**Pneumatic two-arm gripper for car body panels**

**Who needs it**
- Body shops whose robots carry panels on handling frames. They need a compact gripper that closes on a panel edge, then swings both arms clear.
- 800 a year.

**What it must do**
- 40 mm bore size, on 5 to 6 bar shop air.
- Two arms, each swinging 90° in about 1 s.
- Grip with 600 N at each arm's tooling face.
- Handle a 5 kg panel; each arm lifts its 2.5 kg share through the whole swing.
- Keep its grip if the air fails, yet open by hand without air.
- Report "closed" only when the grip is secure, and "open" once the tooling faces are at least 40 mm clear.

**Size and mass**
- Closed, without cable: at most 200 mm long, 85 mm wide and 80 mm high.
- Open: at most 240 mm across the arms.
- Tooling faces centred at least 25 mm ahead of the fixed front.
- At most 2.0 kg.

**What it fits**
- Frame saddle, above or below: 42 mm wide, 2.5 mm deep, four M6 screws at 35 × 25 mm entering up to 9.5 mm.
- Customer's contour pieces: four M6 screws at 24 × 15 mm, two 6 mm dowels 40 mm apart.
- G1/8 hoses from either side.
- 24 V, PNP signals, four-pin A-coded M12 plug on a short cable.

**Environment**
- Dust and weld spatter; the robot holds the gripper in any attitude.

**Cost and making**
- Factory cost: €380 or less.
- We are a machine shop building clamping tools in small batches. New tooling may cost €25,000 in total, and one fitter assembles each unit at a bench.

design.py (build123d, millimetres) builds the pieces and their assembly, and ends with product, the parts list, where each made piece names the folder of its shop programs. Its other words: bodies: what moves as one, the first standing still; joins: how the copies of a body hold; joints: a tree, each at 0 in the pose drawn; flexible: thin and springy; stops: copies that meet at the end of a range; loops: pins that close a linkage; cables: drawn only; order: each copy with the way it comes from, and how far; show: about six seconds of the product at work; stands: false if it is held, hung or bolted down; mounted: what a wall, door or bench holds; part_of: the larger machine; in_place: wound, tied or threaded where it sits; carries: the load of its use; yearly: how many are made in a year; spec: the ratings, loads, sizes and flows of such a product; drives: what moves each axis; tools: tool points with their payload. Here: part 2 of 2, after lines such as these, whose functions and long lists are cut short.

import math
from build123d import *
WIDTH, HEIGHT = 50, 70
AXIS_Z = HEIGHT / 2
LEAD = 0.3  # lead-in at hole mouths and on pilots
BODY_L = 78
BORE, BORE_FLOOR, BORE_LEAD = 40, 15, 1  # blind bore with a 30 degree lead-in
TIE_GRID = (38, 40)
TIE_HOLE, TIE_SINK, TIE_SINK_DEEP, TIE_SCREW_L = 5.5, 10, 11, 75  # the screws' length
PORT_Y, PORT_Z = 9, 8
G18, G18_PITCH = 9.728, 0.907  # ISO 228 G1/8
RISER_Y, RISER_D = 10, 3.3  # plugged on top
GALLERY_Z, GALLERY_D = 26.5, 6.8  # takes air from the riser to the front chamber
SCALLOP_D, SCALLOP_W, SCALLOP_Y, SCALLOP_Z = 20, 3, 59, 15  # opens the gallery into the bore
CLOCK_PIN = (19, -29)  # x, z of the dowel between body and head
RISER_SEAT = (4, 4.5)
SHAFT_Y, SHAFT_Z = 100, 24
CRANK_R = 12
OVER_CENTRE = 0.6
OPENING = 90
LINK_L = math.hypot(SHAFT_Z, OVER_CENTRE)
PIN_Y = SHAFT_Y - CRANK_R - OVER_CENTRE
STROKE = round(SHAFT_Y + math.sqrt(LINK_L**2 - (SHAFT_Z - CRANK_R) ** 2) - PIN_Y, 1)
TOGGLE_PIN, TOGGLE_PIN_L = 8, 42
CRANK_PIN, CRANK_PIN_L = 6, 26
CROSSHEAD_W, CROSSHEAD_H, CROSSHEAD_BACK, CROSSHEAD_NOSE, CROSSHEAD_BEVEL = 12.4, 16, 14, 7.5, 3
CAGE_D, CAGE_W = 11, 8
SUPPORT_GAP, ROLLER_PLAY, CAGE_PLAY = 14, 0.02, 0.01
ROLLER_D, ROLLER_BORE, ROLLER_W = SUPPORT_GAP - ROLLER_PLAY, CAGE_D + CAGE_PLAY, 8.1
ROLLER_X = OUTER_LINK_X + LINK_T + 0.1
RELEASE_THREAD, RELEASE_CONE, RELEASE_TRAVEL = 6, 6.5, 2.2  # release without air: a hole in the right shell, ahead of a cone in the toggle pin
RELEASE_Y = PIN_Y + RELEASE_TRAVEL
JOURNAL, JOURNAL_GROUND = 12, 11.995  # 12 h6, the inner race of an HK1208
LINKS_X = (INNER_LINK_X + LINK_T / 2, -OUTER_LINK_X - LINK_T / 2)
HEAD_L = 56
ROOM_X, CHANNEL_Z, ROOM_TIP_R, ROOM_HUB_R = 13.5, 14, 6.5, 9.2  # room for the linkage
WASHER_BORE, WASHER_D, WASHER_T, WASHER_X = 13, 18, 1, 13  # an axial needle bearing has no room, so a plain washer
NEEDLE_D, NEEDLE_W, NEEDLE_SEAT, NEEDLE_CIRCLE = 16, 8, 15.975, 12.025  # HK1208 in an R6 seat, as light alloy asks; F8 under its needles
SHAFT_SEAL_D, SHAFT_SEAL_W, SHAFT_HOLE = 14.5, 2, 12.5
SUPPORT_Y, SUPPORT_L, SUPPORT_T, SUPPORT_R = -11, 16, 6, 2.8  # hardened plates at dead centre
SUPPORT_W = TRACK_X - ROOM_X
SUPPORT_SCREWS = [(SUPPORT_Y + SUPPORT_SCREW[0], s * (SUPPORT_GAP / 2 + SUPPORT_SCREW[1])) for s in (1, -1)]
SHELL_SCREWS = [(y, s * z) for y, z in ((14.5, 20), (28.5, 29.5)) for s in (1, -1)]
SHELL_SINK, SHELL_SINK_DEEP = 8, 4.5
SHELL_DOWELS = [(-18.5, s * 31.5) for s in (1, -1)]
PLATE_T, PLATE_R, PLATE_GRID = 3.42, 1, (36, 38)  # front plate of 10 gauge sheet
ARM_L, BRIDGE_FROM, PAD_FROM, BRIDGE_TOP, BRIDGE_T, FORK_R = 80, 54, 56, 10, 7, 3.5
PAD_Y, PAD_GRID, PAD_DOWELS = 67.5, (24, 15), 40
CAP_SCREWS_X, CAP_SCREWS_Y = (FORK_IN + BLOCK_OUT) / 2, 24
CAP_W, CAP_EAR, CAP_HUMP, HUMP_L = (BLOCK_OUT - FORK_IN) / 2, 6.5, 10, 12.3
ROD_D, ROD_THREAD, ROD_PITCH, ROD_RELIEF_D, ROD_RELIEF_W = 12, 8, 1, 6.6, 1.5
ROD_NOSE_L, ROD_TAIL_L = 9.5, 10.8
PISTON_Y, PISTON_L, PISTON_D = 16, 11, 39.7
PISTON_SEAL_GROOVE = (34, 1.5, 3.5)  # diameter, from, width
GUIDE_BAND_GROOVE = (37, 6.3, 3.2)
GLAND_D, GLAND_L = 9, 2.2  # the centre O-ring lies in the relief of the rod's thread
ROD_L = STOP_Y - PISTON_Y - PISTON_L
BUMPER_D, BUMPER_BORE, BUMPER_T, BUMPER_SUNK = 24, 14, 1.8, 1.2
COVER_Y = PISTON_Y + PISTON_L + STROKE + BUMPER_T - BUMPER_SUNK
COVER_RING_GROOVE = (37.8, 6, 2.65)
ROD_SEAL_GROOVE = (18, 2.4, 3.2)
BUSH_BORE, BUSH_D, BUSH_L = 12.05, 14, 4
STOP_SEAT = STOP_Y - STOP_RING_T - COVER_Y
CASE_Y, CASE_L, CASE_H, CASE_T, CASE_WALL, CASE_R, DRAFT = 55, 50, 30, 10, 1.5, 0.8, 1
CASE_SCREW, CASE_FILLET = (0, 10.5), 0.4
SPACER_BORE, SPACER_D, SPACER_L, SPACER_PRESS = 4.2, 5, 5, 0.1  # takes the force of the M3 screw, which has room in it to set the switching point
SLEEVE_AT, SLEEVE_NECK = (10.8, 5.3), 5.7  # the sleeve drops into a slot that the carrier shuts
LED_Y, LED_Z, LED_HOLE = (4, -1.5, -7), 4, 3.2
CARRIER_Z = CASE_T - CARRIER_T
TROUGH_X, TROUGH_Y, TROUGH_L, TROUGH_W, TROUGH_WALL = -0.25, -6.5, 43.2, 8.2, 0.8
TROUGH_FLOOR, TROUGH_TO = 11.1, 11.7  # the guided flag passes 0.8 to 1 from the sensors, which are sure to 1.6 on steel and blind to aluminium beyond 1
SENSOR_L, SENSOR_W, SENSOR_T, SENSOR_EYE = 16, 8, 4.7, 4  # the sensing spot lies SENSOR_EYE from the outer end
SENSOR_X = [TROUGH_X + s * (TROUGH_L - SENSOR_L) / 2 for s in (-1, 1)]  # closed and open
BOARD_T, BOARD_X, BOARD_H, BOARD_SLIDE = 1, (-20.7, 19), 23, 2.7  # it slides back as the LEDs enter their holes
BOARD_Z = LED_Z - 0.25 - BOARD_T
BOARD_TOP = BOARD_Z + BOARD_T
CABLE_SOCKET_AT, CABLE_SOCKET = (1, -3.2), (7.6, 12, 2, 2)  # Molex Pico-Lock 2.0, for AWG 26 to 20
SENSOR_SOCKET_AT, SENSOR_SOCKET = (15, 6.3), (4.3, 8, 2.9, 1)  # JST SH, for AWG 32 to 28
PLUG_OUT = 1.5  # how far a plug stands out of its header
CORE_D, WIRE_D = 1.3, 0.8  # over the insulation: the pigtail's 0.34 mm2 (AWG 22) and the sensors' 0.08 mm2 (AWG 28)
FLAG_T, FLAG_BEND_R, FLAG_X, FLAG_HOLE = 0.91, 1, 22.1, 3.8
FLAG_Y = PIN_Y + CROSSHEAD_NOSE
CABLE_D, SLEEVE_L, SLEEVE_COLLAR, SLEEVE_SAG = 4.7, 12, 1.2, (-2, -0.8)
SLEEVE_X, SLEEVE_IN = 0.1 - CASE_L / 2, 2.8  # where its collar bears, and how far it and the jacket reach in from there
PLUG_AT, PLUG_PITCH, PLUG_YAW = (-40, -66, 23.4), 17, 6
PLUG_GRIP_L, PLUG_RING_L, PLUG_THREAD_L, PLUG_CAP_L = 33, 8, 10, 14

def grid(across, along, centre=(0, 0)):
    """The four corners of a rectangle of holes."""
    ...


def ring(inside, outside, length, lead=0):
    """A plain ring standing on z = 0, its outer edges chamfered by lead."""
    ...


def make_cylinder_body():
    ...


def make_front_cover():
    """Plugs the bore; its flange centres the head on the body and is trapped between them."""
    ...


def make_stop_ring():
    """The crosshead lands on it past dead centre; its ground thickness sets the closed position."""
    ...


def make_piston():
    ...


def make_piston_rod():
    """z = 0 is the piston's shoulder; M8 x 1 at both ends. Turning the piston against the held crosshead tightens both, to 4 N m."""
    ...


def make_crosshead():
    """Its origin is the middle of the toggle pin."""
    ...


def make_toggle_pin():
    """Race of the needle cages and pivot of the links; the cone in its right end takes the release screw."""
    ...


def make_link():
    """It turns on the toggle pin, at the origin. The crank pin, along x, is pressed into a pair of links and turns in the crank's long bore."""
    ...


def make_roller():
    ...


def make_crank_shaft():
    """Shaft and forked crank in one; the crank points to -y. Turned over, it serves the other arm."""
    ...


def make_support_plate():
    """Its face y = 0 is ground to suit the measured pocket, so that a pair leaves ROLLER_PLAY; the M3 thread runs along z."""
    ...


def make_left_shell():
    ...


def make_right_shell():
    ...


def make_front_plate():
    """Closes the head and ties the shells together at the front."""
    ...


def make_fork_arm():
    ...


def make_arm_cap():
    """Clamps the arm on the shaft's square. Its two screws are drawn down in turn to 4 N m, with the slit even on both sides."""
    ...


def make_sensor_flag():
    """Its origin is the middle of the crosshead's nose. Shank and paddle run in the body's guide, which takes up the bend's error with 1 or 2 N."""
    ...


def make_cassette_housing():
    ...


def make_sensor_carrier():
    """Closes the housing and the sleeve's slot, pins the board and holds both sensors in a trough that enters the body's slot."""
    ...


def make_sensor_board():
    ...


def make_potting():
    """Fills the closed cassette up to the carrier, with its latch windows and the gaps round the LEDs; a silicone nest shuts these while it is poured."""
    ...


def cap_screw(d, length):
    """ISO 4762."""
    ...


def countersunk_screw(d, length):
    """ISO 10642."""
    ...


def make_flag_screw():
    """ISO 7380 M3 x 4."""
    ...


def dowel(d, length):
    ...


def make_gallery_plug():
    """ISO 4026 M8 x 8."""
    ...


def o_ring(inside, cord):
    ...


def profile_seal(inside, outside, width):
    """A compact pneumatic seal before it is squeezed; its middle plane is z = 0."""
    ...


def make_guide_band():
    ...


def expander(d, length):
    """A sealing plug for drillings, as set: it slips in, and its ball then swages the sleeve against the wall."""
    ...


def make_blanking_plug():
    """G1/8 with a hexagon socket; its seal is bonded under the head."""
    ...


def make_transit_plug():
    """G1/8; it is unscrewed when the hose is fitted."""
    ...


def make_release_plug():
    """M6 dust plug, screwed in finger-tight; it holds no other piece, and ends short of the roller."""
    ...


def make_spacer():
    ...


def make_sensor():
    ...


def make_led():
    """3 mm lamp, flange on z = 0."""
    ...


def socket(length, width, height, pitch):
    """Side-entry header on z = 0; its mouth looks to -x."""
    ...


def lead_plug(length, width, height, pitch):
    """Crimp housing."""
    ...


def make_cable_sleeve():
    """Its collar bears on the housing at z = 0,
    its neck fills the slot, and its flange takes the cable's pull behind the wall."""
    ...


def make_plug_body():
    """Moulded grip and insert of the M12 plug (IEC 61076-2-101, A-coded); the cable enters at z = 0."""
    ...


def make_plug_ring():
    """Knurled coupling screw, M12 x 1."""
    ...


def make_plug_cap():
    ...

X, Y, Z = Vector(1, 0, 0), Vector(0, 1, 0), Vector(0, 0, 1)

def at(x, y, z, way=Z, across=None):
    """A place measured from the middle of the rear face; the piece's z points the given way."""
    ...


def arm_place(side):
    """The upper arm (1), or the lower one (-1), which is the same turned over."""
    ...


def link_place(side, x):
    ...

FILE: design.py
def support_place(side, level):
    x = side * (ROOM_X + SUPPORT_W / 2) - level * SUPPORT_W / 2
    return at(x, SHAFT_Y + SUPPORT_Y, level * SUPPORT_GAP / 2, X * level, Y)


SIDES = (1, -1)
CORNERS = [(side, level) for side in (-1, 1) for level in (1, -1)]
CASSETTE = at(-WIDTH / 2 - CASE_T, CASE_Y, 0, X)
PLUG_WAY = Vector(0, -1, 0).rotate(Axis.X, PLUG_PITCH).rotate(Axis.Z, -PLUG_YAW)
PLUG = Plane(origin=PLUG_AT, x_dir=Z.cross(PLUG_WAY), z_dir=PLUG_WAY).location
# In the cassette
BOARD_PLACE, SPACER_PLACE = Location((0, 0, BOARD_Z)), Location((*CASE_SCREW, CASE_T - SPACER_L))
SENSOR_PLACES = [Location((x, TROUGH_Y, TROUGH_FLOOR)) for x in SENSOR_X]
CABLE_SOCKET_PLACE, SENSOR_SOCKET_PLACE = Location((*CABLE_SOCKET_AT, BOARD_TOP)), Location((*SENSOR_SOCKET_AT, BOARD_TOP))
SLEEVE_PLACE = Plane(origin=(SLEEVE_X, *SLEEVE_AT), x_dir=Z, z_dir=-X).location
LED_PLACES = [Plane(origin=(BOARD_X[0] - 0.1, y, LED_Z), x_dir=Y, z_dir=-X).location for y in LED_Y]

if __name__ == "__main__":
    support, crank, link, roller, arm, cap = make_support_plate(), make_crank_shaft(), make_link(), make_roller(), make_fork_arm(), make_arm_cap()
    tie_screw, shell_screw, arm_screw = cap_screw(5, TIE_SCREW_L), cap_screw(4, 30), cap_screw(5, 16)
    plate_screw, support_screw = countersunk_screw(4, 10), countersunk_screw(3, 10)
    needle_bearing, thrust_washer, shaft_seal = ring(NEEDLE_CIRCLE, NEEDLE_D, NEEDLE_W, LEAD), ring(WASHER_BORE, WASHER_D, WASHER_T), o_ring(JOURNAL, 1.5)
    needle_cage, crank_pin, shell_dowel = ring(TOGGLE_PIN, CAGE_D, CAGE_W, LEAD), dowel(CRANK_PIN, CRANK_PIN_L), dowel(3, 12)
    blanking_plug, transit_plug, sensor, led = make_blanking_plug(), make_transit_plug(), make_sensor(), make_led()
    middle = lambda sizes: sizes[1] + sizes[2] / 2
    seat = WASHER_X + WASHER_T
    assembly = Compound(children=[
        at(0, 0, 0) * make_cylinder_body(),  # Cylinder body-1
        *[at(x, TIE_SINK_DEEP, z, -Y) * tie_screw for x, z in grid(*TIE_GRID)],  # Tie screw
        at(CLOCK_PIN[0], BODY_L - 5, CLOCK_PIN[1], Y) * dowel(4, 10),  # Body dowel-1
        at(0, RISER_Y, HEIGHT / 2 - RISER_SEAT[1]) * expander(4, 4),  # Riser plug-1
        at(0, BODY_L - 0.5, GALLERY_Z, Y) * make_gallery_plug(),  # Gallery plug-1
        *[at(-WIDTH / 2, PORT_Y, s * PORT_Z, -X) * blanking_plug for s in SIDES],  # Blanking plug
        *[at(WIDTH / 2, PORT_Y, s * PORT_Z, X) * transit_plug for s in SIDES],  # Transit plug
        at(0, COVER_Y, 0, Y) * make_front_cover(),  # Front cover-1
        at(0, COVER_Y + middle(COVER_RING_GROOVE), 0, Y) * o_ring(37, 2),  # Cover seal-1
        at(0, COVER_Y + middle(ROD_SEAL_GROOVE), 0, Y) * profile_seal(ROD_D - 0.8, ROD_SEAL_GROOVE[0], 2.6),  # Rod seal-1
        at(0, COVER_Y + STOP_SEAT - BUSH_L, 0, Y) * ring(BUSH_BORE, BUSH_D, BUSH_L, LEAD),  # Rod bush-1
        at(0, COVER_Y + STOP_SEAT, 0, Y) * make_stop_ring(),  # Stop ring-1
        at(0, COVER_Y + BUMPER_SUNK - BUMPER_T, 0, Y) * ring(BUMPER_BORE, BUMPER_D - 0.1, BUMPER_T),  # Bumper-1
        at(0, PISTON_Y, 0, Y) * make_piston(),  # Piston-1
        at(0, PISTON_Y + middle(PISTON_SEAL_GROOVE), 0, Y) * profile_seal(PISTON_SEAL_GROOVE[0], BORE + 0.8, 2.8),  # Piston seal-1
        at(0, PISTON_Y + middle(GUIDE_BAND_GROOVE) - 1.5, 0, Y) * make_guide_band(),  # Guide band-1
        at(0, PISTON_Y + PISTON_L - GLAND_L / 2, 0, Y) * o_ring(6.5, 1.5),  # Piston centre seal-1
        at(0, PISTON_Y + PISTON_L, 0, Y) * make_piston_rod(),  # Piston rod-1
        at(0, PIN_Y, 0) * make_crosshead(),  # Crosshead-1
        at(-TOGGLE_PIN_L / 2, PIN_Y, 0, X) * make_toggle_pin(),  # Toggle pin-1
        *[at(s * ROLLER_X, PIN_Y, 0, X * s) * roller for s in SIDES],  # Roller
        *[at(s * (ROLLER_X + 0.05), PIN_Y, 0, X * s) * needle_cage for s in SIDES],  # Needle cage
        at(0, FLAG_Y, 0) * make_sensor_flag(),  # Sensor flag-1
        at(0, FLAG_Y + FLAG_T, 0, Y) * make_flag_screw(),  # Flag screw-1
        *[link_place(s, s * x) * link for s in SIDES for x in LINKS_X],  # Link
        *[arm_place(s) * crank for s in SIDES],  # Crank shaft
        *[at(-CRANK_PIN_L / 2, SHAFT_Y - CRANK_R, s * SHAFT_Z, X) * crank_pin for s in SIDES],  # Crank pin
        at(0, SHAFT_Y, 0) * make_left_shell(),  # Left shell-1
        at(0, SHAFT_Y, 0) * make_right_shell(),  # Right shell-1
        *[at(s * seat, SHAFT_Y, k * SHAFT_Z, X * s) * needle_bearing for s, k in CORNERS],  # Needle bearing
        *[at(s * WASHER_X, SHAFT_Y, k * SHAFT_Z, X * s) * thrust_washer for s, k in CORNERS],  # Thrust washer
        *[at(s * (seat + NEEDLE_W + SHAFT_SEAL_W / 2), SHAFT_Y, k * SHAFT_Z, X) * shaft_seal for s, k in CORNERS],  # Shaft seal
        *[support_place(s, k) * support for s, k in CORNERS],  # Support plate
        *[at(s * WIDTH / 2, SHAFT_Y + y, z, X * s) * support_screw for s in (-1, 1) for y, z in SUPPORT_SCREWS],  # Support screw
        *[at(-6, SHAFT_Y + y, z, X) * shell_dowel for y, z in SHELL_DOWELS],  # Shell dowel
        *[at(WIDTH / 2 - SHELL_SINK_DEEP, SHAFT_Y + y, z, X) * shell_screw for y, z in SHELL_SCREWS],  # Shell screw
        at(WIDTH / 2, RELEASE_Y, 0, X) * make_release_plug(),  # Release plug-1
        at(0, BODY_L + HEAD_L, 0, Y) * make_front_plate(),  # Front plate-1
        *[at(x, BODY_L + HEAD_L + PLATE_T, z, Y) * plate_screw for x, z in grid(*PLATE_GRID)],  # Plate screw
        *[arm_place(s) * arm for s in SIDES],  # Fork arm
        *[arm_place(s) * Location((k * CAP_SCREWS_X / 2, 0, 0)) * cap for s in SIDES for k in SIDES],  # Arm cap
        *[arm_place(s) * Location((x, y, -CAP_EAR), (180, 0, 0)) * arm_screw for s in SIDES for x, y in grid(CAP_SCREWS_X, CAP_SCREWS_Y)],  # Arm screw
        CASSETTE * make_cassette_housing(),  # Cassette housing-1
        CASSETTE * make_sensor_carrier(),  # Sensor carrier-1
        CASSETTE * BOARD_PLACE * make_sensor_board(),  # Sensor board-1
        CASSETTE * SPACER_PLACE * make_spacer(),  # Cassette spacer-1
        CASSETTE * SPACER_PLACE * Location((0, 0, -0.5)) * ring(3.2, 6, 0.5),  # Cassette washer-1
        CASSETTE * SPACER_PLACE * Location((0, 0, -0.5), (180, 0, 0)) * cap_screw(3, 10),  # Cassette screw-1
        *[CASSETTE * place * sensor for place in SENSOR_PLACES],  # Sensor
        CASSETTE * SENSOR_SOCKET_PLACE * socket(*SENSOR_SOCKET),  # Sensor socket-1
        CASSETTE * SENSOR_SOCKET_PLACE * lead_plug(*SENSOR_SOCKET),  # Sensor plug-1
        CASSETTE * CABLE_SOCKET_PLACE * socket(*CABLE_SOCKET),  # Cable socket-1
        CASSETTE * CABLE_SOCKET_PLACE * lead_plug(*CABLE_SOCKET),  # Cable plug-1
        CASSETTE * LED_PLACES[0] * led,  # Yellow LED-1
        CASSETTE * LED_PLACES[1] * led,  # Red LED-1
        CASSETTE * LED_PLACES[2] * led,  # Green LED-1
        CASSETTE * SLEEVE_PLACE * make_cable_sleeve(),  # Cable sleeve-1
        CASSETTE * make_potting(),  # Potting-1
        PLUG * make_plug_body(),  # M12 plug-1
        PLUG * Location((0, 0, PLUG_GRIP_L)) * make_plug_ring(),  # M12 ring-1
        PLUG * Location((0, 0, PLUG_GRIP_L + PLUG_RING_L)) * make_plug_cap(),  # M12 cap-1
    ])


def copies(piece, *numbers):
    return [f"{piece}-{n}" for n in numbers]


def put(pieces, way, travel):
    return {"put": pieces if isinstance(pieces, list) else [pieces], "from": list(way), "travel": travel}


def point(x, y, z):
    return [x, y, AXIS_Z + z]


def pad(side):
    """The middle of an arm's face for the contour piece."""
    return point(0, SHAFT_Y + PAD_Y, side * (SHAFT_Z + BRIDGE_TOP - BRIDGE_T))


def in_cassette(way):
    """The points of a cable, from places and directions in the cassette's own sizes."""
    return [["frame", point(z - WIDTH / 2 - CASE_T, CASE_Y + x, y), [w, u, v]] for (x, y, z), (u, v, w) in way]


def cavity(centre, sizes, ways, pin):
    """Where a wire enters its plug; pin 1 is the uppermost."""
    length, _, height, pitch = sizes
    return centre[0] - length / 2 - PLUG_OUT, centre[1] + ((ways + 1) / 2 - pin) * pitch, BOARD_TOP + height / 2


def core_way(pin):
    """A core of the pigtail, from the end of the jacket over the LEDs' resistors to its plug."""
    (y, z), fan = ((0.85, -0.4), (0.4, 0.85), (-0.4, -0.85), (-0.85, 0.4))[pin - 1], 2.5 - pin
    return [((SLEEVE_X + SLEEVE_IN, SLEEVE_AT[0] + y, SLEEVE_AT[1] + z), (1, 0, 0)), ((-13.3 + 1.3 * fan, 3.8 + 0.9 * fan, 5.6), (0.6, -0.8, 0)),
            (cavity(CABLE_SOCKET_AT, CABLE_SOCKET, 4, pin), (1, 0, 0))]


def wire_way(pin):
    """A wire of the closed sensor (pins 1 to 3) or the open one (4 to 6), with slack to lift the plug through the hatch."""
    n, fan, level = pin > 3, 2 - (pin - 1) % 3 - 1, CARRIER_Z - 1.2
    inward = -1 if n else 1
    return [((SENSOR_X[n] + inward * SENSOR_L / 2, TROUGH_Y + inward * 0.9 * fan, level), (inward, 0, 0)),
            (((-0.7, 2.2)[n] - 0.9 * fan, (-1.2, -2.6)[n] + (0.3, 0)[n] * fan, level), ((0.35, 0)[n], 1, 0)),
            (cavity(SENSOR_SOCKET_AT, SENSOR_SOCKET, 6, pin), (1, 0, 0))]


def shell_steps(name, side, first):
    """Fills one shell from the inside; its copies are numbered first and first + 1."""
    pair = lambda piece: copies(piece, first, first + 1)
    return [{"put": [name]}, put(pair("Shaft seal"), -side * X, 30), put(pair("Needle bearing"), -side * X, 30),
            put(pair("Thrust washer"), -side * X, 20), put(pair("Support plate"), -side * X, 25), put(pair("Support screw"), side * X, 15)]


def arm_steps(side, n):
    """The arms are fitted swung open, where the screw heads face forward and a straight driver reaches them; listed closed."""
    return [put(f"Fork arm-{n}", side * Z, 30),
            {"put": [f"Arm cap-{2 * n - 1}"], "path": [list(-side * Z * 4), list(side * X * 20)]},
            {"put": [f"Arm cap-{2 * n}"], "path": [list(-side * Z * 4), list(-side * X * 20)]},
            *[{"put": copies("Arm screw", *numbers), "path": [list(-side * Z * 17), list(side * way * 20)]}
              for way, numbers in ((-X, (4 * n - 3, 4 * n)), (X, (4 * n - 2, 4 * n - 1)))]]


ARMS = ((1, 1), (2, -1))  # copy and side
PRESSURE, PEAK_PRESSURE = 0.5, 0.6  # N/mm2
CLOSING_AREA = math.pi / 4 * (BORE**2 - ROD_D**2)
GRIP_FORCE = 600  # N at each arm's face for the contour piece
ARM_PAYLOAD = 2.5  # kg; a 5 kg panel shared by the two arms, an estimate
LINK_SWING = math.degrees(math.acos((SHAFT_Z - CRANK_R) / LINK_L) + math.asin(OVER_CENTRE / LINK_L))
ARM_RANGE = [-0.1, OPENING + 0.1]  # at dead centre the arms go a trace beyond closed
LINK_RANGE = [-0.1, round(LINK_SWING + 0.1, 1)]
SLEEVE_END, SLEEVE_ROOT, SLEEVE_TIP = [(CASSETTE * SLEEVE_PLACE * Location(p)).position for p in ((0, 0, -SLEEVE_IN), (0, 0, SLEEVE_COLLAR), (*SLEEVE_SAG, SLEEVE_L))]
SLEEVE_WAY = (SLEEVE_TIP - SLEEVE_ROOT).normalized()
G18_MALE = lambda length: [{"male": True, "d": G18, "pitch": G18_PITCH, "from": [0, 0, 0], "to": [0, 0, -length]}]

product = {
    "name": "Two-arm pneumatic toggle gripper, 40 mm bore",
    "yearly": 800,
    "part_of": "robot handling frame for car body panels",
    "stands": False,
    "mounted": ["Cylinder body-1"],
    "pieces": {
        "Cylinder body": {"folder": "cylinder_body", "material": "aluminium 6061-T6", "finish": "anodised aluminium"},
        "Front cover": {"folder": "front_cover", "material": "aluminium 6061-T6", "finish": "aluminium"},
        "Stop ring": {"folder": "stop_ring", "material": "bearing steel 100Cr6", "finish": "steel"},
        "Piston": {"folder": "piston", "material": "aluminium 6061-T6", "finish": "aluminium", "threads": [
            {"male": False, "d": ROD_THREAD, "pitch": ROD_PITCH, "from": [0, 0, 0], "to": [0, 0, PISTON_L - GLAND_L]}]},
        "Piston rod": {"folder": "piston_rod", "material": "steel C45", "finish": "chrome", "threads": [
            {"male": True, "d": ROD_THREAD, "pitch": ROD_PITCH, "from": [0, 0, -ROD_TAIL_L], "to": [0, 0, -GLAND_L]},
            {"male": True, "d": ROD_THREAD, "pitch": ROD_PITCH, "from": [0, 0, ROD_L + ROD_RELIEF_W], "to": [0, 0, ROD_L + ROD_NOSE_L]}]},
        "Crosshead": {"folder": "crosshead", "material": "alloy steel 42CrMo4", "finish": "steel", "threads": [
            {"male": False, "d": ROD_THREAD, "pitch": ROD_PITCH, "from": [0, -CROSSHEAD_BACK, 0], "to": [0, -TOGGLE_PIN / 2, 0]}]},
        "Toggle pin": {"folder": "toggle_pin", "material": "bearing steel 100Cr6", "finish": "steel"},
        "Roller": {"folder": "roller", "material": "bearing steel 100Cr6", "finish": "steel"},
        "Link": {"folder": "link", "material": "alloy steel 42CrMo4", "finish": "steel"},
        "Crank shaft": {"folder": "crank_shaft", "material": "case-hardening steel 16MnCr5", "finish": "steel"},
        "Left shell": {"folder": "left_shell", "material": "aluminium 7075-T6", "finish": "#c4c2b8 anodised aluminium"},
        "Right shell": {"folder": "right_shell", "material": "aluminium 7075-T6", "finish": "#c4c2b8 anodised aluminium"},
        "Support plate": {"folder": "support_plate", "material": "case-hardening steel 16MnCr5", "finish": "steel"},
        "Front plate": {"folder": "front_plate", "material": "steel C45", "finish": "blackened steel"},
        "Fork arm": {"folder": "fork_arm", "material": "alloy steel 42CrMo4", "finish": "blackened steel"},
        "Arm cap": {"folder": "arm_cap", "material": "alloy steel 42CrMo4", "finish": "blackened steel"},
        "Sensor flag": {"folder": "sensor_flag", "material": "steel DC01", "finish": "zinc steel"},
        "Cassette housing": {"folder": "cassette_housing", "material": "PA6 V0", "finish": "#a4a9ad plastic"},
        "Sensor carrier": {"folder": "sensor_carrier", "material": "PA6 V0", "finish": "#a4a9ad plastic"},
        "Sensor board": {"folder": "sensor_board", "material": "FR4", "finish": "green plastic"},
        "Tie screw": {"bought": f"ISO4762 M5x{TIE_SCREW_L}", "finish": "blackened steel"},
        "Shell screw": {"bought": "ISO4762 M4x30", "finish": "blackened steel"},
        "Arm screw": {"bought": "ISO4762 M5x16", "finish": "blackened steel"},
        "Plate screw": {"bought": "ISO10642 M4x10", "finish": "blackened steel"},
        "Support screw": {"bought": "ISO10642 M3x10", "finish": "blackened steel"},
        "Cassette screw": {"bought": "ISO4762 M3x10"},
        "Cassette washer": {"bought": "small washer ISO 7092 M3, 3.2 x 6 x 0.5, captive on its screw", "material": "stainless steel 304", "finish": "steel", "grams": 0.08},
        "Cassette spacer": {"bought": "compression limiter for plastics, 4.2 x 5 x 5", "material": "stainless steel 304", "finish": "steel", "grams": 0.23},
        "Flag screw": {"bought": "ISO7380 M3x4"},
        "Body dowel": {"bought": "ISO2338 4x10"},
        "Shell dowel": {"bought": "ISO2338 3x12"},
        "Crank pin": {"bought": "hardened and ground dowel pin ISO 8734 6 x 26", "material": "bearing steel 100Cr6", "finish": "steel", "grams": 5.7},
        "Needle bearing": {"bought": "drawn cup needle bearing HK1208, 12 x 16 x 8", "material": "bearing steel 100Cr6", "finish": "steel", "grams": 3.7},
        "Needle cage": {"bought": "needle roller bearing cage K8x11x8", "material": "bearing steel 100Cr6", "finish": "steel", "grams": 1.1},
        "Thrust washer": {"bought": "bronze thrust washer 13 x 18 x 1", "material": "sintered bronze", "finish": "bronze", "grams": 1},
        "Rod bush": {"bought": "dry-running polymer bush 12 x 14 x 4", "material": "PA6-GF30", "finish": "#3c3c3c plastic", "grams": 0.25},
        "Shaft seal": {"bought": "ORING 12x1.5", "material": "rubber NBR"},
        "Cover seal": {"bought": "ORING 37x2", "material": "rubber NBR"},
        "Piston centre seal": {"bought": "ORING 6.5x1.5", "material": "rubber NBR"},
        "Piston seal": {"bought": "pneumatic piston seal 40 x 34 x 2.8, NBR", "material": "rubber NBR", "finish": "black rubber", "grams": 1.1},
        "Rod seal": {"bought": "pneumatic rod seal 12 x 18 x 2.6, polyurethane rubber", "material": "TPU", "finish": "#2f7f5f rubber", "grams": 0.4},
        "Guide band": {"bought": "split PTFE guide band 40 x 37 x 3", "material": "PTFE", "finish": "#6b5138 plastic", "grams": 1.2, "flexible": True},
        "Bumper": {"bought": "polyurethane rubber cushion washer 14 x 24 x 1.8", "material": "TPU", "finish": "#d9b54a rubber", "grams": 0.7},
        "Riser plug": {"bought": "ball expander sealing plug 4 mm", "material": "stainless steel 303", "finish": "steel", "grams": 0.3},
        "Gallery plug": {"bought": "ISO4026 M8x8"},
        "Blanking plug": {"bought": "blanking plug G1/8 with bonded seal", "material": "brass C360", "finish": "nickel", "grams": 7, "threads": G18_MALE(6.5)},
        "Transit plug": {"bought": "plastic sealing plug G1/8", "material": "HDPE", "finish": "#d6d6bc plastic", "grams": 0.6, "threads": G18_MALE(6)},
        "Release plug": {"bought": "plastic screw plug M6", "material": "PA6", "finish": "#c0281e plastic", "grams": 0.2, "threads": [
            {"male": True, "d": RELEASE_THREAD, "pitch": 1, "from": [0, 0, 0], "to": [0, 0, -3.3]}]},
        "Sensor": {"bought": "inductive proximity sensor 16 x 8 x 4.7, flush, 6-30 V, PNP normally open, short-circuit proof, range 2 mm, three single wires of 0.08 mm2", "material": "PBT-GF30", "finish": "black plastic", "grams": 1.2},
        "Sensor socket": {"bought": "connector header JST SM06B-SRSS-TB", "material": "PA6", "finish": "white plastic", "grams": 0.1},
        "Sensor plug": {"bought": "keyed connector plug JST SHR-06V-S", "material": "PA6", "finish": "white plastic", "grams": 0.1},
        "Cable socket": {"bought": "connector header Molex Pico-Lock 2.0, 4 ways, 205338-0004", "material": "PA6", "finish": "black plastic", "grams": 0.3},
        "Cable plug": {"bought": "keyed connector plug Molex Pico-Lock 2.0, 4 ways, crimped on AWG 22", "material": "PA6", "finish": "black plastic", "grams": 0.2},
        "Potting": {"bought": "two-part polyurethane potting resin for electronics", "material": "resin", "finish": "#2a3050 plastic", "grams": 9},
        "Yellow LED": {"bought": "LED 3", "finish": "#e0b020 plastic"},
        "Red LED": {"bought": "LED 3", "finish": "#8a1c14 plastic"},
        "Green LED": {"bought": "LED 3", "finish": "#14785a plastic"},
        "Cable sleeve": {"bought": "rubber strain relief grommet, moulded on the 4.7 mm cable", "material": "TPE", "finish": "black rubber", "grams": 0.4},
        "M12 plug": {"bought": "M12 plug connector, A-coded, 4 pins, 30 V 4 A, moulded on its cable", "material": "PA6", "finish": "#1c50b4 plastic", "grams": 6},
        "M12 ring": {"bought": "M12 plug connector, A-coded, 4 pins, 30 V 4 A, moulded on its cable", "material": "zinc", "finish": "nickel", "grams": 6},
        "M12 cap": {"bought": "push-on protective cap for M12 plugs", "material": "LDPE", "finish": "#e6e8ec plastic", "grams": 0.7},
    },
    "bodies": {
        "frame": ["Cylinder body-1"],
        "piston": ["Piston-1", "Piston seal-1", "Guide band-1", "Piston centre seal-1", "Piston rod-1", "Crosshead-1",
                   "Toggle pin-1", "Sensor flag-1", "Flag screw-1", *copies("Needle cage", 1, 2)],
        "right roller": ["Roller-1"],
        "left roller": ["Roller-2"],
        "upper links": [*copies("Link", 1, 2), "Crank pin-1"],
        "lower links": [*copies("Link", 3, 4), "Crank pin-2"],
        "upper arm": ["Crank shaft-1", "Fork arm-1", *copies("Arm cap", 1, 2), *copies("Arm screw", 1, 2, 3, 4)],
        "lower arm": ["Crank shaft-2", "Fork arm-2", *copies("Arm cap", 3, 4), *copies("Arm screw", 5, 6, 7, 8)],
    },
    "joins": [
        ["Riser plug-1", "Cylinder body-1", "crimp"],  # swaged outward by its ball
        ["Gallery plug-1", "Cylinder body-1", "glue"],  # thread sealant
        ["Body dowel-1", "Cylinder body-1", "press"],
        # Thread locker on all that moves
        *[[part, "Piston rod-1", "glue"] for part in ("Piston-1", "Crosshead-1")],
        ["Flag screw-1", "Crosshead-1", "glue"],
        *[[f"Arm screw-{4 * n - k}", f"Fork arm-{n}", "glue"] for n in (1, 2) for k in range(4)],
        *[[part, "Front cover-1", "press"] for part in ("Rod bush-1", "Stop ring-1")],  # the ring traps the bush
        ["Bumper-1", "Front cover-1", "glue"],
        *[[pin, "Left shell-1", "press"] for pin in copies("Shell dowel", 1, 2) + copies("Needle bearing", 1, 2)],
        *[[bearing, "Right shell-1", "press"] for bearing in copies("Needle bearing", 3, 4)],
        ["Toggle pin-1", "Crosshead-1", "press"],
        *[[f"Crank pin-{n}", f"Link-{2 * n - k}", "press"] for n in (1, 2) for k in (1, 0)],
        # Retaining compound keeps the thrust washers in their recesses
        *[[f"Thrust washer-{n}", f"{'Left' if n < 3 else 'Right'} shell-1", "glue"] for n in (1, 2, 3, 4)],
        ["Sensor carrier-1", "Cassette housing-1", "snap"],
        ["Cassette spacer-1", "Cassette housing-1", "press"],
        *[["Potting-1", part, "glue"] for part in ("Cassette housing-1", "Sensor carrier-1", "Sensor board-1", "Cable sleeve-1")],
        *[[f"Sensor-{n}", "Sensor carrier-1", "glue"] for n in (1, 2)],  # bedded on the trough's floor
        *[[part, "Sensor board-1", "solder"] for part in ("Yellow LED-1", "Red LED-1", "Green LED-1", "Cable socket-1", "Sensor socket-1")],
        # The two plugs hold by their locks
        ["Sensor plug-1", "Sensor socket-1", "press"],
        ["Cable plug-1", "Cable socket-1", "press"],
        ["M12 cap-1", "M12 ring-1", "press"],
    ],
    "joints": [
        {"name": "piston", "type": "slide", "on": "frame", "moves": "piston", "at": point(0, PIN_Y, 0), "axis": [0, 1, 0], "range": [0, STROKE]},
        {"name": "upper arm", "type": "hinge", "on": "frame", "moves": "upper arm", "at": point(0, SHAFT_Y, SHAFT_Z), "axis": [1, 0, 0], "range": ARM_RANGE},
        {"name": "lower arm", "type": "hinge", "on": "frame", "moves": "lower arm", "at": point(0, SHAFT_Y, -SHAFT_Z), "axis": [-1, 0, 0], "range": ARM_RANGE},
        {"name": "upper links", "type": "hinge", "on": "piston", "moves": "upper links", "at": point(0, PIN_Y, 0), "axis": [1, 0, 0], "range": LINK_RANGE},
        {"name": "lower links", "type": "hinge", "on": "piston", "moves": "lower links", "at": point(0, PIN_Y, 0), "axis": [-1, 0, 0], "range": LINK_RANGE},
        {"name": "right roller", "type": "hinge", "on": "piston", "moves": "right roller", "at": point(ROLLER_X + ROLLER_W / 2, PIN_Y, 0), "axis": [1, 0, 0]},
        {"name": "left roller", "type": "hinge", "on": "piston", "moves": "left roller", "at": point(-ROLLER_X - ROLLER_W / 2, PIN_Y, 0), "axis": [1, 0, 0]},
    ],
    "loops": [{"between": [f"{level} links", f"{level} arm"], "at": point(0, SHAFT_Y - CRANK_R, s * SHAFT_Z), "axis": [1, 0, 0]} for level, s in (("upper", 1), ("lower", -1))],
    "stops": [{"joint": "piston", "at": 0, "between": ["Crosshead-1", "Stop ring-1"]}, {"joint": "piston", "at": STROKE, "between": ["Piston-1", "Bumper-1"]}],
    "drives": [{"joint": "piston", "by": ["Cylinder body-1", "Piston-1"], "rated": round(PRESSURE * CLOSING_AREA), "peak": round(PEAK_PRESSURE * CLOSING_AREA), "speed": STROKE}],
    "tools": [{"on": f"Fork arm-{n}", "at": pad(s), "payload_kg": ARM_PAYLOAD} for n, s in ARMS],
    # Air: 5 to 6 bar from the cell's bistable 5/2 valve, with exhaust throttles; the upper port closes, the lower one opens.
    # The transit plugs make way for the hoses. A stop of the cell leaves the valve as it is; if the air fails the toggle
    # keeps the panel. The cell's guards keep hands from the arms.
    # Release without air: take out the red plug and drive in an M6 set screw with a cone point (ISO 4027, about 1 N m). It draws the
    # toggle pin RELEASE_TRAVEL forward, 1.6 past dead centre; once it is backed out again the arms open by hand.
    # The head is not under pressure: its flat joints only keep out dust and weld spatter. The cassette is potted solid.
    # 24 V rail (10 to 30 V, about 40 mA) from the robot's input module: M12 pin 1, pigtail, fuse and polarity diode on the board; 0 V on pin 3.
    # Sensor 1 (closed, red LED) switches M12 pin 4 and sensor 2 (open, yellow LED) pin 2; their six wires share one plug. The green LED shows power.
    # "Closed" comes SWITCH_CLOSED before the stop, past dead centre: a toggle that stalls on a double sheet, 1.5 mm or more from the stop, gives no signal.
    # To set it, lock the gripper, slide the cassette forward until the red LED lights, go SWITCH_CLOSED further and tighten its screw.
    # "Open" then comes at about 73 degrees, where each pad stands 60 mm clear of the panel.
    "cables": [
        {"d": CABLE_D, "finish": "#f08a1c rubber", "through": [
            ["frame", list(SLEEVE_END), list(-Y)], ["frame", list(SLEEVE_ROOT), list(SLEEVE_WAY - Y)], ["frame", list(SLEEVE_TIP), list(SLEEVE_WAY)],
            ["frame", [-35.3, -4, 42.6], [-0.14, -1, -0.16]], ["frame", [-38.3, -35, 34.5], [-0.06, -1, -0.33]],
            ["frame", list(PLUG_AT), list(PLUG_WAY)], ["frame", list(Vector(PLUG_AT) + PLUG_WAY * 3), list(PLUG_WAY)]]},
        *[{"d": CORE_D, "finish": f"{colour} plastic", "through": in_cassette(core_way(pin))} for pin, colour in enumerate(("brown", "white", "blue", "black"), 1)],
        *[{"d": WIRE_D, "finish": f"{colour} plastic", "through": in_cassette(wire_way(pin))} for pin, colour in enumerate(2 * ("brown", "blue", "black"), 1)],
    ],
    "order": [
        {"group": "cover", "steps": [
            {"put": ["Front cover-1"]}, put("Rod seal-1", -Y, 10), put("Rod bush-1", Y, 20), put("Stop ring-1", Y, 10), put("Bumper-1", -Y, 5), put("Cover seal-1", -Y, 12)]},
        {"group": "piston", "steps": [{"put": ["Piston-1"]}, put("Piston seal-1", -Y, 8), put("Guide band-1", Y, 8)]},
        # Eyes, pins, the cranks' bores and the needles are packed with MoS2 grease (NLGI 2, friction 0.1 or less), and 5 g more goes into the head;
        # it is topped up through the release hole. The flag's shank keeps the left roller and its cage on the pin.
        {"group": "linkage", "steps": [
            {"put": ["Crosshead-1"]}, put("Piston rod-1", -Y, 12), put("Toggle pin-1", X, 30),
            put("Link-1", X, 17), put("Link-3", -X, 17), put("Link-4", X, 14), put("Link-2", -X, 14),
            put("Crank shaft-1", Y, 30), put("Crank pin-1", X, 28), put("Crank shaft-2", Y, 30), put("Crank pin-2", -X, 28),
            put("Needle cage-2", -X, 12), put("Roller-2", -X, 12), put("Sensor flag-1", Y, 70), put("Flag screw-1", Y, 10)]},
        {"group": "right shell", "steps": shell_steps("Right shell-1", 1, 3)},
        {"group": "body", "steps": [
            {"put": ["Cylinder body-1"]}, put("Riser plug-1", Z, 10), put("Gallery plug-1", Y, 12), put("Body dowel-1", Y, 10),
            put(copies("Blanking plug", 1, 2), -X, 10), put(copies("Transit plug", 1, 2), X, 10)]},
        {"group": "board", "steps": [{"put": ["Sensor board-1"]}, put(["Yellow LED-1", "Red LED-1", "Green LED-1", "Cable socket-1", "Sensor socket-1"], X, 8)]},
        {"group": "carrier", "steps": [{"put": ["Sensor carrier-1"]}, put(copies("Sensor", 1, 2), -X, 10)]},
        # The housing lies open side up. The pigtail comes ready, with sleeve and both plugs on it, and is laid into the slot;
        # the sensors' plug hangs out of the carrier's hatch, and is pushed home through it once the carrier has snapped in
        {"group": "cassette", "steps": [
            {"put": ["Cassette housing-1"]}, put("Cassette spacer-1", X, 8), {"put": ["@board"], "path": [[0, BOARD_SLIDE, 0], [12, 0, 0]]},
            put("Cable sleeve-1", X, 10), {"put": ["Cable plug-1"], "path": [[0, -5.5, 0], [8, 0, 0]]}, put("@carrier", X, 14),
            {"put": ["Sensor plug-1"], "path": [[0, -3.2, 0], [8, 0, 0]]}, {"put": ["Potting-1"], "in_place": "poured"}]},
        # The left shell lies seam up. One gripper holds both shafts by their upper squares, at the bores' distance, and the other the rod, so that no
        # joint is free. The shafts enter first and the roller last, a third of the stroke open, where its groove is wider; listed closed
        *shell_steps("Left shell-1", -1, 1), put(copies("Shell dowel", 1, 2), X, 10),
        put("@linkage", X, 45), put("Needle cage-1", X, 25), put("Roller-1", X, 25), put("@right shell", X, 45), put(copies("Shell screw", 1, 2, 3, 4), X, 35),
        put("Release plug-1", X, 8), put("Front plate-1", Y, 10), put(copies("Plate screw", 1, 2, 3, 4), Y, 15),
        put("@cover", -Y, 65), put("Piston centre seal-1", -Y, 12), put("@piston", -Y, 15),
        # The flag's paddle is held down on the slot's floor as it enters the guide
        put("@body", -Y, 70), put(copies("Tie screw", 1, 2, 3, 4), -Y, 90),
        *arm_steps(1, 1), *arm_steps(-1, 2),
        put("@cassette", -X, 15), put("Cassette washer-1", -X, 10), put("Cassette screw-1", -X, 20),
        put(["M12 plug-1", "M12 ring-1"], PLUG_WAY, 20), put("M12 cap-1", PLUG_WAY, 15),
    ],
    "show": [{"move": {"piston": STROKE}, "seconds": 1.5}, {"move": {"piston": 0}, "seconds": 1.5}, {"light": True, "seconds": 0.6},
             {"move": {"piston": STROKE}, "seconds": 1.2}, {"move": {"piston": 0}, "seconds": 1.2}],
    "carries": [{"on": [f"Fork arm-{n}"], "newtons": GRIP_FORCE, "way": [0, 0, s]} for n, s in ARMS],

    "spec": {
        "grams": 1680,
        "volts": 24,
        "mates": [["Cylinder body-1", "G1/8"], ["Cylinder body-1", "M6"], ["Fork arm-1", "M6"], ["Fork arm-2", "M6"]],
        # Through its swing each arm gives 3 N m or more and lifts its share of the payload; GRIP_FORCE comes in the last half degree.
        # Fork, shaft, links and bearings give about 0.6 mm an arm under it. So the contour pieces are shimmed to first touch, with the arms
        # pressed apart to take up the play, and then to GRIP_FORCE on a force gauge: about 1.2 mm more between them (0.5 mm gives about 200 N).
        # Locking then takes about 460 N of the piston's 572 at 5 bar, and unlocking about 420 N of 628.
        # The links carry 3400 N a pair for the last 7 degrees of their swing: 65 N/mm2 on the toggle pin and 30 in the crank's bore.
        "work": [{"drive": "piston", "by": "fluid", "out": f"{level} arm", "travel": OPENING, "newtons": round(9.81 * ARM_PAYLOAD * PAD_Y),
                  "rated": round(PRESSURE * CLOSING_AREA)} for level in ("upper", "lower")],
        "loads": [{"in": "Cylinder body-1", "bar": 10 * PEAK_PRESSURE},
                  *[{"on": f"Fork arm-{n}", "newtons": GRIP_FORCE, "way": [0, 0, s], "at": pad(s)} for n, s in ARMS]],
        "flows": [{"of": "air", "bar": 10 * PEAK_PRESSURE, "in": point(WIDTH / 2 - 9, PORT_Y, PORT_Z), "out": point(0, SCALLOP_Y, 12), "bore": 3},
                  {"of": "air", "bar": 10 * PEAK_PRESSURE, "in": point(WIDTH / 2 - 9, PORT_Y, -PORT_Z), "out": point(0, BORE_FLOOR + 0.4, -PORT_Z), "bore": 3}],
    },
}
